We sell card games and gift sets, and our customers keep asking for a good cribbage board that holds its own cards and pegs. We want to commission one for our autumn catalogue and keep it in the range.

1. Two or three people play. Each scores to 121 points, fives are counted at a glance, and each player can record at least six games won.
2. Each player has three pegs, told apart from the others' by eye. They stand upright, stay in when the board is tilted, and pull out with finger and thumb.
3. It stores two boxed poker decks, each 92 x 66 x 19 mm, and all the pegs. Either can be got at while a score stands on the board.
4. Packed, with everything stored, it fits our carton, 350 x 120 x 60 mm inside.
5. Mass with pegs, but without cards, is at most 700 g, for the parcel rate.
6. The top takes a leaning hand, 200 N anywhere. Moving parts take 100 N against their stops, and any handle takes 100 N downwards with the storage shut.
7. The storage stays shut when the board is carried at any angle, and opens with 6 N or less.
8. It lives in heated rooms at 30 to 65 % humidity. Nothing may stick or split.
9. It must not mark a polished table.
10. We expect 1,000 a year, at a works cost of no more than 60 dollars, tooling included.
11. The maker is a small games workshop with saws, planers, lathes, sanders, a veneer press, CNC routers, a laser cutter, presses and a spray booth. It can call on moulders, metal stampers, foundries, turners, platers, textile cutters, printers and hardware dealers.

---

**What the carton and the decks settle**

The 60 mm height rules out standing a deck on edge, where it is at least 66 mm high, so both lie flat. With the 92 mm side front to back, a 6 mm wall, a 4 mm closure and plate lips of 6.8 mm make 116 mm. A handle standing out 5 mm more then passes the carton's 120 mm. The long side therefore runs along the board.

The box is 304 x 88 mm between two plates of 317.5 x 101.6 mm. Each card room measures 112.7 x 78 x 30 mm. A 38.6 mm bay between them takes the pegs.

**Folding 120 holes into the length**

Peg heads are 4.6 mm across, so holes stand at least 4.8 mm apart. One straight run would need 120 x 4.8 = 576 mm. Two runs of 55 with ten holes round a bend need 11 groups of five, 42 mm for the bend and 18 mm for the start. At 350 mm, with 8 mm margins, that leaves about 25 mm a group. The gap between fives would be less than 1 mm wider than the gaps within them, and nobody could count by it.

Three runs of 35 need seven groups each, at 28.4 mm. The track goes along the front, round the left end in ten holes, along the back, inward in five and down the middle to one shared winning hole. The right end is free for 3 x 3 start holes and a 3 x 7 fan for games won. That makes 391 holes. Engraved lines mark the fives.

**Getting in while the score stands**

A door underneath would mean turning the board over in mid-game. Two more drawers would each need a routed tray. A sliding lid is one sawn strip, so each card room gets a lid at the front, running in grooves in both plates. Opened 110 mm, it uncovers 96.7 mm of room and still has 29 mm in its grooves. It can also be pulled right out.

Pegs would scratch the decks, so they get a drawer. Each lies in its own shallow slot across a 20 mm trough, and a fingertip lifts it from below. All nine slots are clear of the top after 58 mm. Travel is 68 mm, which gives the finger 10 mm behind the row and keeps 20.8 mm of tray between the plates.

**A top that must not split or weigh too much**

A solid hardwood top would move about 1 % across the grain over this humidity range, roughly 0.8 mm along the end walls glued beneath it. It would also cost more. Both plates are therefore MDF, painted black, the upper one faced with 0.6 mm maple.

The top is 9 mm thick. Peg holes go 5.75 mm into it and wall housings 2 mm up from below, which leaves 1.25 mm; 8 mm sheet would leave 0.25 mm. The base is 10 mm. Two 12 mm plates would add about 120 g and break the 700 g limit.

The worst place for a hand is the front edge over a card room. Counting only the front half of the width, less the lid groove, the lip in front of it and four holes, 29 mm of section carries 200 x 112.7 / 4 = 5,640 N·mm. That gives 14 MPa, where MDF breaks at a little over 20 MPa.

**Wood that slides**

Walls, partitions, lids and drawer are mahogany, sawn to length with the grain along it. The grips are laser-cut from the same wood. The 38 mm tray can swell about 0.4 mm across the range, and it has 0.3 mm of play a side. Lids have 0.4 mm a side and 0.8 mm overhead.

Each lid stops on a nose at the front of the partition, 2.7 mm wide and 2 mm proud. At 100 N on a 1.5 mm lever, the nose sees 150 / (34 x 2.7² / 6) = 3.6 MPa, bending along the grain.

**Catches without springs**

Three pairs of 8 x 2 mm neodymium discs hold lids and drawer. A spring catch would need adjusting on every box. A lid shears its pair apart, and its magnet stops 2 mm short of its mate so that it keeps pulling inward. The drawer's pair is pulled straight apart, so it stands 1.2 mm apart to ease the force. I estimate 3 to 4.5 N for each. The loaded drawer weighs under 100 g, or 1 N.

**Pegs that wedge but do not bottom**

A plain loose pin falls out when the board is tilted. The tenon is 2.4 mm in a 2.55 mm hole, and widens 1 in 10 to 2.6 mm under the shoulder, so it wedges in the hole's mouth. Holes from 2.5 to 2.6 mm are taken up within 1 mm of height. At 2.6 mm the shoulder lands just as the taper touches, so drilling must stay below that size. The tenon is 5.6 mm long in a hole 6.35 mm deep, so it never reaches the floor.

A mould is hard to repay at 9,000 pegs a year. The pegs are turned from brass bar and plated gold, silver or copper. The knob is turned brass too.

**How the track is made**

The middle lane is picked out in 27 mahogany inlays. The laser cuts them and the maple face from one set of artwork, without dies, and leaves 4 mm bridges that keep the face in one piece. Peg holes are drilled after pressing, through veneer and core together, so no hole has to be lined up with another. The router then cuts the grooves, housings and outline.

The felt pad is the only piece with its own tool, a steel-rule die. Magnets, the M3 x 12 knob screw and the 3 x 16 stop screw are bought.

**Order of assembly**

1. Glue the rear wall and its magnet to the base, then end walls, partitions and their magnets.
2. Press face and inlays on the top blank; drill, groove and profile it; glue it on the walls.
3. Glue grips and magnets to the lids and slide them in from the ends.
4. Fit magnet, knob screw, front and knob to the tray, and push the drawer in.
5. Drive the stop screw up through the base, where it stands in a groove under the tray. Then stick on the pad and set the pegs.

**Check against the brief**

1. Scoring: met. 120 holes a lane plus the winning hole, and seven games.
2. Pegs: three colours, met. Hold and pull to be tested. A peg can lean about 1 degree, so two neighbours at 4.8 mm pitch may touch heads; if that works them loose, the 4.6 mm beads must be slimmer.
3. Storage: room for both decks and all pegs met. Getting a deck out to be tested: it has 11 mm above it for a finger; otherwise the box is tilted, and the standing pegs must hold.
4. Carton: met, 317.5 x 106.8 x 50.6 mm over the knob and pad, with pegs stored.
5. Mass: met, 615 g.
6. Loads: top to be tested, since the margin at the front edge is modest. Lid stops to be tested: the nose bends at only 3.6 MPa, but the push also tends to split it off the partition along the grain. Drawer's inward stop to be tested: the rear wall, less its magnet pocket, bends between the plates at 100 x 30 / 8 / (30 x 6² / 6) = 2 MPa, and this is across the grain, where wood is weak. Drawer's outward stop to be tested: 100 N on 3 x 2.4 mm of screw is 14 MPa on the tray's end grain, but the screw is held only by MDF. Knob to be tested: its neck sees only 43 MPa (100 x 8.5 / 19.9), but its collar may dent the wooden front. Grips met, 0.3 MPa on their glue, where even mahogany sheared across the grain takes over 1 MPa.
7. Catches: to be tested.
8. Humidity: the lids' running play met, as 34.2 mm of height swells about 0.34 mm in 0.8 mm; bowing of the 4 mm strip to be tested. The drawer's to be tested, since tray and partitions swelling together can take up nearly all of its 0.6 mm. Flatness to be tested, since the top is veneered on one side only and relies on the five walls.
9. Table: met, felt under the base to 0.5 mm from its edge.
10. Cost: not costed, so 60 dollars isn't shown; turning, plating, inlay work and the die must be priced before release. MDF cores, sawn strip, laser-cut veneer and a single die serve it.

Three more weak spots stay open. The lids have no outward stop and can be dropped: the grooves need one, unless the buyer agrees to loose lids. The open drawer sags 1.4 degrees; less travel would reduce it, if the buyer minds. It is also not meant to be leaned on: 100 N on the knob at full travel would lever about 350 N against the top plate, whose glue joints must be worked out for it.

design.py (build123d, millimetres) builds the pieces and their assembly, and ends with product, the parts list, where each made piece names the folder of its shop programs. Its other words: bodies: what moves as one, the first standing still; joins: how the copies of a body hold; joints: a tree, each at 0 in the pose drawn; after: joints that move first; holds_by: the pair that keeps a setting, or hand, or load; loose: taken away before the rest moves; stops: copies that meet at the end of a range; order: each copy with the way it comes from, and how far; show: about six seconds of the product at work; comes_out: pulls right out; yearly: how many are made in a year; spec: the ratings, loads, sizes and flows of such a product; turn: leaves its place by turning.

FILE: design.py
"""Three-track cribbage board on a box with two card rooms and a peg drawer."""
from math import acos, asin, cos, degrees, radians, sin

from build123d import *


RED_WOOD = "mahogany"

# Plates and case
LENGTH, WIDTH, CORNER_R, EDGE_BREAK = 317.5, 101.6, 8, 0.5
BASE_T, ROOM_H, TOP_T, VENEER_T = 10, 30, 9, 0.6
CASE_L, CASE_W = 304, 88
PAD_T, PAD_INSET = 1, 0.5  # felt under the base
WALL_T, PARTITION_T = 6, 14  # each card room takes a boxed poker deck, 92 x 66 x 19
HOUSING, HOUSING_R = 2, 4  # depth of housings and rebates; the housings' radius at the rear corners
GLUE_GAP = 0.1  # a side
HEADROOM = 0.8  # over the lids
SETBACK = 0.2  # of end walls and partitions behind the lids' groove

# Lids and grips
LID_T, SEAM = 4, 1
GROOVE_DEPTH, LID_PLAY = 2.5, 0.4  # play a side
GROOVE_R = 2  # corners of a groove's closed end
LID_OPEN = 110  # uncovers a deck's long side
GRIP_W, GRIP_H, GRIP_INSET = 12.5, 27.5, 7
GRIP_HOLLOW, SCALLOPS, SCALLOP_DEPTH = 2.5, 5, 0.7

# Drawer, knob and catches
FRONT_W = 38
DRAWER_PLAY, DRAWER_HEADROOM = 0.3, 0.5  # a side, and over the tray's walls, which keep it from tipping
DRAWER_TRAVEL = 68  # bares all slots and a finger's room behind them; a quarter of the tray stays between the plates
TRAY_WALL, TRAY_BACK, WELL_DEPTH, WELL_R = 3, 16, 9, 3  # the well also takes loose pegs on top of the row
TROUGH_W, TROUGH_DEPTH, TROUGH_R = 20, 19.5, 6.5  # the pegs bridge it, so that a finger gets under them
SLOTS, SLOT_L, SLOT_R, SLOT_DEPTH, SLOT_PITCH = 9, 31.5, 2.5, 1, 4.8  # one round-bottomed slot a peg
STOP_D, STOP_L, STOP_HEAD_D, STOP_POINT = 3, 16, 6, 3.6  # the drawer's stop: countersunk wood screw 3 x 16
STOP_Y, PILOT_D = -37.5, 2.1  # it comes up through the base
STOP_GROOVE_W, STOP_GROOVE_DEPTH = 5, 7  # under the tray; its end meets the stop screw
KNOB_D, KNOB_L, KNOB_DOME, KNOB_EDGE_R = 12.5, 12, 1.5, 0.8
COLLAR_D, COLLAR_L = 9, 2
NECK_D, KNOB_RIM = 6, 2.5
BOLT_D, BOLT_L, BOLT_PITCH, BOLT_HEAD_D, BOLT_HEAD_H = 3, 12, 0.5, 5.6, 2.4  # knob screw ISO 7045 M3
BOLT_CLEAR_D, KNOB_TAP, KNOB_TAP_DRILL = 3.4, 6, 7
MAGNET_D, MAGNET_T = 8, 2  # neodymium disc 8 x 2, N35; unlike poles face each other
MAGNET_SUNK = 0.2  # so that a pair never strikes
TRAY_MAGNET_SUNK = 1  # this pair is pulled straight apart; the gap eases it to about 4 N
MAGNET_LEAD = 2  # a lid's magnet stops short of its mate, and so keeps pulling

# Pegs
PEG_L, FOOT_D, PEG_NECK_D = 30, 4, 3.3
TENON_D, TENON_L, TIP_D, TIP_L = 2.4, 5.6, 2, 0.6  # the coned tip finds the hole, the plain part keeps the peg upright
TAPER_D, TAPER_L = 2.6, 2  # under the shoulder the tenon widens 1 in 10, and wedges in the hole's mouth
SHAFT_L, BEADS, BEAD_D, BEAD_PITCH, COVE_R = 13.5, 4, 4.6, 2.5, 0.6

# Track: three rows of three lanes, in groups of five holes
HOLE_D = 2.55
HOLE_DEPTH = 6.35
GROUP, GROUPS, GROUP_PITCH = 5, 7, 28.4
ROW_PITCH, LANE_W, LEFT_X = 31.5, 6.8, -108.5
OUTER_PITCH, INLAY_PITCH, BEND_MARGIN = 5.3, 4.8, 4.5
BRIDGE = 4  # maple between two inlays
LINE_W, LINE_DEPTH = 0.3, 0.3
START_X, START_CELLS, START_PITCH = 106.5, 3, 6
FINISH_L, FINISH_W, FINISH_LINE = 5.5, 16, 9
TALLY_X, TALLY_R, TALLY_LANE_W, TALLY_CHORD, GAMES = 167.5, 36.5, 6, 17.5, 7
TALLY_HUB_R = (23.5, 19.5)

# Sizes that follow
FLOOR_Z = PAD_T + BASE_T
MID_Z = FLOOR_Z + ROOM_H / 2
TOP_Z = FLOOR_Z + ROOM_H
FACE_Z = TOP_Z + TOP_T
HEIGHT = FACE_Z + VENEER_T
WALL_H = ROOM_H + 2 * HOUSING
REAR_Y = CASE_W / 2 - WALL_T
LID_Y = LID_T - CASE_W / 2  # back of lids and drawer front
GROOVE_Y, GROOVE_W = LID_Y - LID_T / 2, LID_T + 2 * LID_PLAY
CROSS_Y = LID_Y + LID_PLAY + SETBACK  # front of end walls and partitions
CROSS_L = REAR_Y + HOUSING - CROSS_Y
END_X, PARTITION_X = (CASE_L - WALL_T) / 2, (FRONT_W + PARTITION_T) / 2 + DRAWER_PLAY
NOSE_W = SEAM - DRAWER_PLAY + HOUSING
LID_X, LID_Z = FRONT_W / 2 + SEAM, MID_Z - HEADROOM / 2
LID_L, LID_H = CASE_L / 2 - LID_X, ROOM_H + 2 * GROOVE_DEPTH - HEADROOM
LID_TRAVEL = LENGTH / 2 - LID_X  # until it leaves the box
POCKET_D, POCKET_DEPTH = MAGNET_D + 2 * GLUE_GAP, MAGNET_T + MAGNET_SUNK
LID_POCKET_X = PARTITION_X + MAGNET_LEAD - LID_X
TRAY_W, TRAY_L, TRAY_H = FRONT_W, REAR_Y - LID_Y, ROOM_H - DRAWER_HEADROOM
FRONT_H = ROOM_H - 2 * DRAWER_HEADROOM
WELL_W, WELL_L = TRAY_W - 2 * TRAY_WALL, TRAY_L - TRAY_WALL - TRAY_BACK
WELL_Y, SLOT_Y = TRAY_WALL + WELL_L / 2, TRAY_WALL + WELL_R  # from the tray's front to the well's middle and the first slot
STOP_GROOVE_L = STOP_Y + STOP_D / 2 + DRAWER_TRAVEL - LID_Y
TRAY_POCKET_DEPTH = MAGNET_T + TRAY_MAGNET_SUNK
PEG_H = PEG_L - TENON_L
RIGHT_X = LEFT_X + GROUPS * GROUP_PITCH
ROWS = LANES = (-1, 0, 1)
SIDES = (-1, 1)
TRACK_W = len(LANES) * LANE_W
FROM_FRONT = (Align.CENTER, Align.MIN, Align.CENTER)
STANDING = (Align.CENTER, Align.CENTER, Align.MIN)
HANGING = (Align.CENTER, Align.CENTER, Align.MAX)

# Where each field of the track lies on the board
FIELDS = {
    "straight": [Pos(LEFT_X + (i + 0.5) * GROUP_PITCH, row * ROW_PITCH) for row in ROWS for i in range(GROUPS)],
    "wide": [Pos(LEFT_X, 0) * Rot(Z=angle) for angle in (90, 180)],
    "tight": [Pos(RIGHT_X, ROW_PITCH / 2)],
    "start": [Pos(START_X, -ROW_PITCH)],
    "finish": [Pos(LEFT_X, 0) * Rot(Z=180)],
    "tally": [Pos(TALLY_X, 0) * Rot(Z=180)],
}
CELLED = ("start", "tally")
ROW_TICKS = [Pos(LEFT_X + i * GROUP_PITCH, row * ROW_PITCH) for row in ROWS for i in range(GROUPS + 1)]
BEND_TICK = Pos(LEFT_X - ROW_PITCH, 0) * Rot(Z=90)

# Where the pegs stand: row from the front, lane, then group and hole from the left
PEGS = {
    "Silver peg": (0, -1, [(0, 0), (4, 1), (6, 4)]),
    "Copper peg": (1, 1, [(1, 2), (3, 1), (5, 0)]),
    "Gold peg": (2, 0, [(0, 1), (3, 2), (6, 2)]),
}


def polar(radius, angle):
    return radius * cos(radians(angle)), radius * sin(radians(angle))


def bend_holes(radius, start, sweep):
    """Evenly round a bend, and no closer than on the straights, so that two heads clear each other."""
    margin, closest = degrees(asin(BEND_MARGIN / radius)), 2 * degrees(asin(INLAY_PITCH / 2 / radius))
    step = max((sweep - 2 * margin) / (GROUP - 1), closest)
    return [polar(radius, start + sweep / 2 + (i - GROUP // 2) * step) for i in range(GROUP)]


def on_tally(radius, games):
    """The point so many games along one of the tally's arcs, which all end on one chord."""
    return polar(radius, degrees(acos(TALLY_CHORD / radius)) * (2 * games / GAMES - 1))


def lane_holes(field, lane):
    """The holes of one lane, about the field's origin. Lane 0 is the inlaid one."""
    pitch = OUTER_PITCH if lane else INLAY_PITCH
    return {
        "straight": [((i - GROUP // 2) * pitch, lane * LANE_W) for i in range(GROUP)],
        "wide": bend_holes(ROW_PITCH + lane * LANE_W, 0, 90),
        "tight": bend_holes(ROW_PITCH / 2 + lane * LANE_W, -90, 180),
        "start": [((i - START_CELLS // 2) * START_PITCH, lane * LANE_W) for i in range(START_CELLS)],
        "finish": [] if lane else [(BEND_MARGIN, 0)],
        "tally": [on_tally(TALLY_R + lane * TALLY_LANE_W, i + 0.5) for i in range(GAMES)],
    }[field]


def board_holes(fields=FIELDS, lanes=LANES):
    return [(place * Pos(hole)).position
            for field in fields for place in FIELDS[field] for lane in lanes for hole in lane_holes(field, lane)]


def window(field):
    """The opening in the face for a field's inlay."""
    with BuildSketch() as opening:
        if field == "straight":
            Rectangle(GROUP_PITCH - BRIDGE, LANE_W)
        elif field == "start":
            Rectangle(START_CELLS * START_PITCH, LANE_W)
        elif field == "finish":
            with BuildLine():
                chord = Line((BRIDGE / 2, FINISH_W / 2), (BRIDGE / 2, -FINISH_W / 2))
                SagittaArc(chord @ 1, chord @ 0, -FINISH_L)
            make_face()
        else:
            radius, width, corner = {"wide": (ROW_PITCH, LANE_W, (BRIDGE / 2, BRIDGE / 2)),
                                     "tight": (ROW_PITCH / 2, LANE_W, (BRIDGE / 2, -WIDTH / 2)),
                                     "tally": (TALLY_R, TALLY_LANE_W, (TALLY_CHORD, -WIDTH / 2))}[field]
            Circle(radius + width / 2)
            Circle(radius - width / 2, mode=Mode.SUBTRACT)
            with Locations(corner):
                Rectangle(WIDTH, WIDTH, align=Align.MIN, mode=Mode.INTERSECT)
    return opening.sketch


def track_borders():
    half = TRACK_W / 2
    with BuildLine() as lines:
        for side in SIDES:
            for row in ROWS:
                y = row * ROW_PITCH + side * half
                Line((LEFT_X, y), (RIGHT_X, y))
            CenterArc((LEFT_X, 0), ROW_PITCH + side * half, 90, 180)
            CenterArc((RIGHT_X, ROW_PITCH / 2), ROW_PITCH / 2 + side * half, -90, 180)
        Line((RIGHT_X, -ROW_PITCH - LANE_W / 2), (RIGHT_X, -ROW_PITCH + LANE_W / 2))  # the start line
        SagittaArc((LEFT_X, -half), (LEFT_X, half), FINISH_LINE)
    return lines.edges()


def tick():
    """The mark after every fifth hole, which the score is read by."""
    with BuildLine() as lines:
        for side in SIDES:
            Line((0, side * LANE_W / 2), (0, side * TRACK_W / 2))
    return lines.edges()


def cell_lines(field):
    """The lines round the cells of the start field and of the tally, about the field's origin."""
    with BuildLine() as lines:
        if field == "start":
            x, y = START_CELLS * START_PITCH / 2, TRACK_W / 2
            for side in SIDES:
                Line((-x, side * y), (x, side * y))
            for i in range(START_CELLS + 1):
                Line((i * START_PITCH - x, -y), (i * START_PITCH - x, y))
        else:
            inner, outer = (TALLY_R + side * len(LANES) * TALLY_LANE_W / 2 for side in SIDES)
            for radius in (outer, inner, *TALLY_HUB_R):
                ThreePointArc(on_tally(radius, 0), (radius, 0), on_tally(radius, GAMES))
            for i in range(GAMES + 1):
                Line(on_tally(inner if 0 < i < GAMES else min(TALLY_HUB_R), i), on_tally(outer, i))
    return lines.edges()


def board_cells():
    return [FIELDS[field][0] * line for field in CELLED for line in cell_lines(field)]


def strokes(lines):
    return [trace(line, LINE_W) for line in lines]


def housings():
    """The housings for the five walls, the same in both plates."""
    with BuildSketch() as plan:
        with Locations((0, GROOVE_Y)):
            Rectangle(CASE_L + 2 * GLUE_GAP, CASE_W / 2 + GLUE_GAP - GROOVE_Y, align=FROM_FRONT[:2])
            fillet(plan.vertices().group_by(Axis.Y)[-1], HOUSING_R)
            Rectangle(CASE_L - 2 * (WALL_T + GLUE_GAP), REAR_Y - GLUE_GAP - GROOVE_Y, align=FROM_FRONT[:2], mode=Mode.SUBTRACT)
            with GridLocations(2 * PARTITION_X, 0, 2, 1):
                Rectangle(PARTITION_T + 2 * GLUE_GAP, REAR_Y - GROOVE_Y, align=FROM_FRONT[:2])
    return plan.sketch


def lid_grooves():
    """One groove a lid, open at the end of the box."""
    with BuildSketch() as plan:
        with Locations([(side * LENGTH / 2, GROOVE_Y) for side in SIDES]):
            RectangleRounded(2 * (LID_TRAVEL + GROOVE_R), GROOVE_W, GROOVE_R)
    return plan.sketch


def make_base_plate():
    with BuildPart() as plate:
        with BuildSketch():
            RectangleRounded(LENGTH, WIDTH, CORNER_R)
        extrude(amount=BASE_T)
        chamfer(plate.edges().group_by(Axis.Z)[-1], EDGE_BREAK)
        with BuildSketch(Plane.XY.offset(BASE_T)):
            add(housings())
        extrude(amount=-HOUSING, mode=Mode.SUBTRACT)
        with BuildSketch(Plane.XY.offset(BASE_T)):
            add(lid_grooves())
        extrude(amount=-GROOVE_DEPTH, mode=Mode.SUBTRACT)
        with Locations((0, STOP_Y)), Locations(Plane.YX):  # for the stop screw
            CounterSinkHole(PILOT_D / 2, STOP_HEAD_D / 2, counter_sink_angle=90)
    return plate.part


def make_top_plate():
    with BuildPart() as plate:
        with BuildSketch():
            RectangleRounded(LENGTH, WIDTH, CORNER_R)
        extrude(amount=TOP_T)
        chamfer(plate.edges().group_by(Axis.Z)[0], EDGE_BREAK)
        with BuildSketch():
            add(housings())
        extrude(amount=HOUSING, mode=Mode.SUBTRACT)
        with BuildSketch():
            add(lid_grooves())
        extrude(amount=GROOVE_DEPTH, mode=Mode.SUBTRACT)
        with Locations((0, 0, TOP_T)), Locations(board_holes()):
            Hole(HOLE_D / 2, HOLE_DEPTH - VENEER_T)
    return plate.part


def make_maple_face():
    with BuildPart() as face:
        with BuildSketch():
            RectangleRounded(LENGTH, WIDTH, CORNER_R)
            for field, places in FIELDS.items():
                opening = window(field)
                with Locations(places):
                    add(opening, mode=Mode.SUBTRACT)
            with Locations(board_holes(lanes=SIDES)):
                Circle(HOLE_D / 2, mode=Mode.SUBTRACT)
        extrude(amount=VENEER_T)
        with BuildSketch(Plane.XY.offset(VENEER_T)):
            add(strokes([*track_borders(), *board_cells()]))
            with Locations(*ROW_TICKS, BEND_TICK):
                add(strokes(tick()))
        extrude(amount=-LINE_DEPTH, mode=Mode.SUBTRACT)
    return face.part


def inlay(field):
    """Marquetry: a piece of red hardwood veneer, glued flush in a window of the maple veneer."""
    with BuildPart() as veneer:
        with BuildSketch():
            add(window(field))
            offset(amount=-GLUE_GAP)
            with Locations(lane_holes(field, 0)):
                Circle(HOLE_D / 2, mode=Mode.SUBTRACT)
        extrude(amount=VENEER_T)
        if field in CELLED:
            with BuildSketch(Plane.XY.offset(VENEER_T)):
                add(strokes(cell_lines(field)))
            extrude(amount=-LINE_DEPTH, mode=Mode.SUBTRACT)
    return veneer.part


def make_straight_inlay():
    return inlay("straight")


def make_wide_inlay():
    return inlay("wide")


def make_tight_inlay():
    return inlay("tight")


def make_start_inlay():
    return inlay("start")


def make_finish_inlay():
    return inlay("finish")


def make_tally_inlay():
    return inlay("tally")


def make_pad():
    with BuildPart() as pad:
        with BuildSketch():
            RectangleRounded(LENGTH - 2 * PAD_INSET, WIDTH - 2 * PAD_INSET, CORNER_R - PAD_INSET)
        extrude(amount=PAD_T)
    return pad.part


def make_rear_wall():
    with BuildPart() as wall:
        Box(CASE_L, WALL_H, WALL_T, align=HANGING)
        with BuildSketch():  # rebates for the end walls, dados for the partitions
            for x, thickness in ((END_X, WALL_T), (PARTITION_X, PARTITION_T)):
                with GridLocations(2 * x, 0, 2, 1):
                    Rectangle(thickness + 2 * GLUE_GAP, WALL_H)
        extrude(amount=-HOUSING, mode=Mode.SUBTRACT)
        with BuildSketch():  # shoulders that cover the housings' round corners
            with GridLocations(CASE_L, WALL_H, 2, 2):
                SlotOverall(2 * WALL_T, 2 * HOUSING)
        extrude(amount=-WALL_T, mode=Mode.SUBTRACT)
        Hole(POCKET_D / 2, POCKET_DEPTH)
    return wall.part


def make_end_wall():
    with BuildPart() as wall:
        Box(WALL_T, CROSS_L, WALL_H, align=FROM_FRONT)
    return wall.part


def make_partition():
    with BuildPart() as partition:
        Box(PARTITION_T, CROSS_L, WALL_H, align=FROM_FRONT)
        with Locations((-PARTITION_T / 2, 0)):  # the nose that stops the lid
            Box(NOSE_W, HOUSING, WALL_H, align=(Align.MIN, Align.MAX, Align.CENTER))
        with Locations(Plane.XZ):
            Hole(POCKET_D / 2, POCKET_DEPTH)
    return partition.part


def make_lid():
    with BuildPart() as lid:
        Box(LID_L, LID_H, LID_T, align=(Align.MIN, Align.CENTER, Align.MAX))
        Box(2 * HOUSING, LID_H, 2 * HOUSING, mode=Mode.SUBTRACT)  # rebate for the partition's nose
        with Locations((LID_POCKET_X, 0)):
            Hole(POCKET_D / 2, POCKET_DEPTH)
    return lid.part


def make_grip():
    with BuildPart() as grip:
        with BuildSketch():
            with BuildLine():
                y = GRIP_H / 2
                for side in SIDES:
                    Line((0, side * y), (GRIP_W, side * y))
                for x in (0, GRIP_W):  # both edges have the same scalloped bow
                    bow = SagittaArc((x, y), (x, -y), GRIP_HOLLOW, mode=Mode.PRIVATE)
                    for i in range(SCALLOPS):
                        SagittaArc(bow @ (i / SCALLOPS), bow @ ((i + 1) / SCALLOPS), SCALLOP_DEPTH)
            make_face()
        extrude(amount=LID_T)
    return grip.part


def make_drawer_front():
    with BuildPart() as front:
        Box(FRONT_W, FRONT_H, LID_T, align=STANDING)
        Hole(BOLT_CLEAR_D / 2)
    return front.part


def peg_slot():
    with BuildPart() as slot:
        with BuildSketch():
            SlotOverall(SLOT_L, 2 * SLOT_R)
            split(bisect_by=Plane.XZ)
        revolve(axis=Axis.X)
    return slot.part


def make_drawer_tray():
    slot = peg_slot()
    with BuildPart() as tray:
        Box(TRAY_W, TRAY_L, TRAY_H, align=(Align.CENTER, Align.MIN, Align.MIN))
        for width, depth, radius in ((WELL_W, WELL_DEPTH, WELL_R), (TROUGH_W, TROUGH_DEPTH, TROUGH_R)):
            with BuildSketch(Plane(origin=(0, WELL_Y, TRAY_H))):
                RectangleRounded(width, WELL_L, radius)
            extrude(amount=-depth, mode=Mode.SUBTRACT)
        with Locations([(0, SLOT_Y + i * SLOT_PITCH, TRAY_H - WELL_DEPTH - SLOT_DEPTH + SLOT_R) for i in range(SLOTS)]):
            add(slot, mode=Mode.SUBTRACT)
        with BuildSketch():
            SlotOverall(2 * STOP_GROOVE_L, STOP_GROOVE_W, rotation=90)
        extrude(amount=STOP_GROOVE_DEPTH, mode=Mode.SUBTRACT)
        with Locations((0, 0, ROOM_H / 2)), Locations(Plane.XZ):
            Hole(BOLT_CLEAR_D / 2, TRAY_WALL)
        with Locations((0, TRAY_L, ROOM_H / 2)), Locations(Plane.ZX):
            Hole(POCKET_D / 2, TRAY_POCKET_DEPTH)
    return tray.part


def knob_section():
    """Half the knob's section: x along it from the drawer front, y the radius."""
    rim = KNOB_L - KNOB_DOME
    cove_r = (COLLAR_D - NECK_D) / 2
    with BuildSketch() as section:
        with BuildLine():
            Polyline((KNOB_L, 0), (0, 0), (0, COLLAR_D / 2), (COLLAR_L, COLLAR_D / 2))
            cove = CenterArc((COLLAR_L + cove_r, COLLAR_D / 2), cove_r, 180, 90)
            TangentArc(cove @ 1, (rim - KNOB_RIM, KNOB_D / 2), tangent=(1, 0))
            Line((rim - KNOB_RIM, KNOB_D / 2), (rim, KNOB_D / 2))
            TangentArc((KNOB_L, 0), (rim, KNOB_D / 2), tangent=(0, 1))
        make_face()
        fillet(section.vertices().group_by(Axis.Y)[-1], KNOB_EDGE_R)
    return section.sketch


def make_knob():
    with BuildPart() as knob:
        with BuildSketch(Plane.ZX):
            add(knob_section())
        revolve(axis=Axis.Z)
        with Locations(Plane.YX):
            Hole((BOLT_D - BOLT_PITCH) / 2, KNOB_TAP_DRILL)
            Hole(BOLT_D / 2, KNOB_TAP)  # M3
    return knob.part


def peg_section():
    """Half a peg's section: x along it from the shoulder, y the radius."""
    neck = PEG_NECK_D / 2
    necks = [PEG_H - i * BEAD_PITCH for i in range(BEADS)] + [SHAFT_L]
    with BuildSketch() as section:
        with BuildLine():
            Polyline((SHAFT_L, neck), (0, FOOT_D / 2), (0, TAPER_D / 2), (-TAPER_L, TENON_D / 2), (TIP_L - TENON_L, TENON_D / 2),
                     (-TENON_L, TIP_D / 2), (-TENON_L, 0), (PEG_H, 0), (PEG_H, neck))
            for a, b in zip(necks, necks[1:]):
                ThreePointArc((a, neck), ((a + b) / 2, BEAD_D / 2), (b, neck))
        make_face()
        fillet(section.vertices().group_by(Axis.Y).group(neck), COVE_R)
    return section.sketch


def make_peg():
    with BuildPart() as peg:
        with BuildSketch(Plane.ZX):
            add(peg_section())
        revolve(axis=Axis.Z)
    return peg.part


def make_magnet():
    with BuildPart() as magnet:
        Cylinder(MAGNET_D / 2, MAGNET_T, align=STANDING)
    return magnet.part


def make_knob_screw():
    with BuildPart() as screw:
        Cylinder(BOLT_HEAD_D / 2, BOLT_HEAD_H, align=STANDING)
        fillet(screw.edges().sort_by(Axis.Z)[-1], BOLT_HEAD_H / 2)
        Cylinder(BOLT_D / 2, BOLT_L, align=HANGING)
    return screw.part


def make_stop_screw():
    r, head = STOP_D / 2, STOP_HEAD_D / 2
    with BuildPart() as screw:
        with BuildSketch(Plane.XZ):
            Polygon((0, 0), (0, -STOP_L), (r, STOP_POINT - STOP_L), (r, r - head), (head, 0), align=None)
        revolve(axis=Axis.Z)
    return screw.part

def peg_place(row, lane, group, hole):
    return Pos(Z=HEIGHT) * FIELDS["straight"][row * GROUPS + group] * Pos(lane_holes("straight", lane)[hole])


PEG_PLACES = {name: [peg_place(row, lane, *spot) for spot in spots] for name, (row, lane, spots) in PEGS.items()}

if __name__ == "__main__":
    end_wall, partition, lid, grip = make_end_wall(), make_partition(), make_lid(), make_grip()
    straight_inlay, peg, magnet = make_straight_inlay(), make_peg(), make_magnet()
    hands = [Rot(Y=180), Rot(Y=0)]  # a left-hand copy is the right-hand one turned over
    forward, backward, on_top, sunk = Rot(X=90), Rot(X=-90), Pos(Z=FACE_Z), Pos(Z=MAGNET_SUNK)
    assembly = Compound(children=[
        Pos(Z=PAD_T) * make_base_plate(),  # Base plate-1
        Pos(Z=0) * make_pad(),  # Pad-1
        Pos(0, REAR_Y, MID_Z) * forward * make_rear_wall(),  # Rear wall-1
        *[Pos(0, CROSS_Y, MID_Z) * hand * Pos(X=END_X) * end_wall for hand in hands],  # End wall
        *[Pos(0, CROSS_Y, MID_Z) * hand * Pos(X=PARTITION_X) * partition for hand in hands],  # Partition
        *[Pos(side * PARTITION_X, CROSS_Y, MID_Z) * backward * sunk * magnet for side in SIDES],  # Magnet
        Pos(0, REAR_Y, MID_Z) * backward * sunk * magnet,  # Magnet-3
        Pos(Z=TOP_Z) * make_top_plate(),  # Top plate-1
        on_top * make_maple_face(),  # Maple face-1
        *[on_top * place * straight_inlay for place in FIELDS["straight"]],  # Straight inlay
        *[on_top * place * make_wide_inlay() for place in FIELDS["wide"]],  # Wide inlay
        on_top * FIELDS["tight"][0] * make_tight_inlay(),  # Tight inlay-1
        on_top * FIELDS["start"][0] * make_start_inlay(),  # Start inlay-1
        on_top * FIELDS["finish"][0] * make_finish_inlay(),  # Finish inlay-1
        on_top * FIELDS["tally"][0] * make_tally_inlay(),  # Tally inlay-1
        *[Pos(0, LID_Y, LID_Z) * hand * Pos(X=LID_X) * backward * lid for hand in hands],  # Lid
        *[Pos(0, -CASE_W / 2, LID_Z) * hand * Pos(X=CASE_L / 2 - GRIP_INSET - GRIP_W) * forward * grip for hand in hands],  # Grip
        *[Pos(side * (LID_X + LID_POCKET_X), LID_Y, LID_Z) * forward * sunk * magnet for side in SIDES],  # Magnet
        Pos(0, LID_Y, FLOOR_Z) * make_drawer_tray(),  # Drawer tray-1
        Pos(0, REAR_Y - TRAY_MAGNET_SUNK, MID_Z) * forward * magnet,  # Magnet-6
        Pos(0, LID_Y + TRAY_WALL, MID_Z) * backward * make_knob_screw(),  # Knob screw-1
        Pos(0, LID_Y, MID_Z) * forward * make_drawer_front(),  # Drawer front-1
        Pos(0, -CASE_W / 2, MID_Z) * forward * make_knob(),  # Knob-1
        Pos(0, STOP_Y, PAD_T) * Rot(X=180) * make_stop_screw(),  # Stop screw-1
        *[place * peg for place in PEG_PLACES["Silver peg"]],  # Silver peg
        *[place * peg for place in PEG_PLACES["Copper peg"]],  # Copper peg
        *[place * peg for place in PEG_PLACES["Gold peg"]],  # Gold peg
    ])

walls = ["Rear wall-1", "End wall-1", "End wall-2", "Partition-1", "Partition-2"]
inlays = [f"{field.title()} inlay-{i + 1}" for field, places in FIELDS.items() for i in range(len(places))]
pegs = {f"{name}-{i + 1}": place.position for name, places in PEG_PLACES.items() for i, place in enumerate(places)}
red_pieces = ["Rear wall", "End wall", "Partition", "Lid", "Grip", "Drawer tray", "Drawer front", *[f"{field.title()} inlay" for field in FIELDS]]
SCORER, SCORED_HOLE = "Copper peg-3", peg_place(1, 1, 2, 2).position
UP, DOWN, FRONT, BACK, LEFT, RIGHT = [0, 0, 1], [0, 0, -1], [0, -1, 0], [0, 1, 0], [-1, 0, 0], [1, 0, 0]

product = {
    "name": "Three-track cribbage board with card rooms and peg drawer",
    "yearly": 1000,
    "pieces": {
        "Base plate": {"folder": "base_plate", "material": "MDF", "finish": "black paint"},
        "Top plate": {"folder": "top_plate", "material": "MDF", "finish": "black paint"},
        "Maple face": {"folder": "maple_face", "material": "maple", "finish": "#fdf0d2 maple"},
        **{name: {"folder": name.lower().replace(" ", "_"), "material": RED_WOOD, "finish": f"#783232 {RED_WOOD}"} for name in red_pieces},
        "Knob": {"folder": "knob", "material": "brass C360", "finish": "polished brass"},
        "Silver peg": {"folder": "silver_peg", "material": "brass C360", "finish": "silver"},
        "Copper peg": {"folder": "copper_peg", "material": "brass C360", "finish": "copper"},
        "Gold peg": {"folder": "gold_peg", "material": "brass C360", "finish": "gold"},
        "Pad": {"folder": "pad", "material": "felt", "finish": "#5a1a22 felt"},
        "Magnet": {"bought": f"MAGNET {MAGNET_D}x{MAGNET_T}"},
        "Knob screw": {"bought": f"ISO7045 M{BOLT_D}x{BOLT_L}"},
        "Stop screw": {"bought": f"WOOD {STOP_D}x{STOP_L}"},
    },
    "bodies": {
        "box": ["Base plate-1"],
        "left lid": ["Lid-1", "Grip-1", "Magnet-4"],
        "right lid": ["Lid-2", "Grip-2", "Magnet-5"],
        "drawer": ["Drawer tray-1", "Drawer front-1", "Knob screw-1", "Knob-1", "Magnet-6"],
        **{peg.lower(): [peg] for peg in pegs},
    },
    "joins": [[a, b, "glue"] for a, b in [
        *[(wall, plate) for wall in walls for plate in ("Base plate-1", "Top plate-1")],
        *[(wall, "Rear wall-1") for wall in walls[1:]],
        *[(veneer, "Top plate-1") for veneer in ["Maple face-1", *inlays]],
        *[(f"Magnet-{i + 1}", seat) for i, seat in enumerate(["Partition-1", "Partition-2", "Rear wall-1", "Lid-1", "Lid-2", "Drawer tray-1"])],
        ("Grip-1", "Lid-1"), ("Grip-2", "Lid-2"), ("Drawer front-1", "Drawer tray-1"), ("Pad-1", "Base plate-1")]],
    "joints": [
        {"name": "left lid", "type": "slide", "on": "box", "moves": "left lid", "at": [-LID_X, GROOVE_Y, LID_Z], "axis": LEFT,
         "range": [0, LID_TRAVEL], "comes_out": True, "holds_by": ["Magnet-4", "Magnet-1"]},
        {"name": "right lid", "type": "slide", "on": "box", "moves": "right lid", "at": [LID_X, GROOVE_Y, LID_Z], "axis": RIGHT,
         "range": [0, LID_TRAVEL], "comes_out": True, "holds_by": ["Magnet-5", "Magnet-2"]},
        {"name": "drawer", "type": "slide", "on": "box", "moves": "drawer", "at": [0, LID_Y, MID_Z], "axis": FRONT,
         "range": [0, DRAWER_TRAVEL], "holds_by": ["Magnet-6", "Magnet-3"]},
        *[{"name": peg.lower(), "type": "slide", "on": "box", "moves": peg.lower(), "at": at, "axis": UP,
           "range": [0, PEG_L], "loose": True} for peg, at in pegs.items() if peg != SCORER],
        {"name": "score", "type": "turn-slide", "on": "box", "moves": SCORER.lower(), "at": (pegs[SCORER] + SCORED_HOLE) / 2, "axis": UP,
         "range": {"slide": [0, PEG_L], "turn": [-180, 0]}, "after": {"score.slide": PEG_L}, "loose": True},
    ],
    "stops": [
        {"joint": "left lid", "at": 0, "between": ["Lid-1", "Partition-1"]},
        {"joint": "right lid", "at": 0, "between": ["Lid-2", "Partition-2"]},
        {"joint": "drawer", "at": 0, "between": ["Drawer tray-1", "Rear wall-1"]},
        {"joint": "drawer", "at": DRAWER_TRAVEL, "between": ["Drawer tray-1", "Stop screw-1"]},
    ],
    "order": [
        {"put": ["Base plate-1"]},
        {"put": ["Rear wall-1"], "from": UP, "travel": 10},
        {"put": ["Magnet-3"], "from": FRONT, "travel": 10},
        {"put": walls[1:], "from": UP, "travel": 40},
        {"put": ["Magnet-1", "Magnet-2"], "from": FRONT, "travel": 15},
        # The oversize face and the inlays are pressed on without peg holes; the board is then drilled and profiled as one
        {"group": "board", "steps": [
            {"put": ["Top plate-1"]},
            {"put": ["Maple face-1"], "from": UP, "travel": 10},
            {"put": inlays, "from": UP, "travel": 10}]},
        {"put": ["@board"], "from": UP, "travel": 20},
        *[step for i, way in ((1, LEFT), (2, RIGHT)) for step in (
            {"group": f"lid {i}", "steps": [
                {"put": [f"Lid-{i}"]},
                {"put": [f"Grip-{i}"], "from": FRONT, "travel": 10},
                {"put": [f"Magnet-{i + 3}"], "from": BACK, "travel": 10}]},
            {"put": [f"@lid {i}"], "from": way, "travel": LENGTH / 2})],
        {"group": "drawer", "steps": [
            {"put": ["Drawer tray-1"]},
            {"put": ["Magnet-6"], "from": BACK, "travel": 10},
            {"put": ["Knob screw-1"], "path": [[0, 2 * BOLT_L, 0], [0, 0, ROOM_H]]},
            {"put": ["Drawer front-1"], "from": FRONT, "travel": 15},
            {"put": ["Knob-1"], "from": FRONT, "travel": 10}]},  # screwed on with a drop of thread lock
        {"put": ["@drawer"], "from": FRONT, "travel": WIDTH},
        {"put": ["Stop screw-1"], "from": DOWN, "travel": 20},
        {"put": ["Pad-1"], "from": DOWN, "travel": 10},
        {"put": list(pegs), "from": UP, "travel": 10},
    ],
    "show": [
        {"move": {"score.slide": PEG_L}, "seconds": 0.5},
        {"move": {"score.turn": -180}, "seconds": 1},
        {"move": {"score.slide": 0}, "seconds": 0.5},
        {"move": {"drawer": DRAWER_TRAVEL}, "seconds": 1.2},
        {"move": {"left lid": LID_OPEN, "right lid": LID_OPEN}, "seconds": 1.5},
        {"move": {"left lid": 0, "right lid": 0, "drawer": 0}, "seconds": 1.5},
    ],
    "spec": {"size": [LENGTH, None, None], "grams": 615, "loads": [
        {"on": "Top plate-1", "newtons": 200, "way": DOWN, "at": [(PARTITION_X + END_X) / 2, -ROW_PITCH / 2, FACE_Z]},  # a hand leans over a card room
        {"on": "Knob-1", "newtons": 100, "way": DOWN},
        *[{"joint": joint, "newtons": 100} for joint in ("left lid", "right lid", "drawer")]]},  # pushed hard onto their stops
}
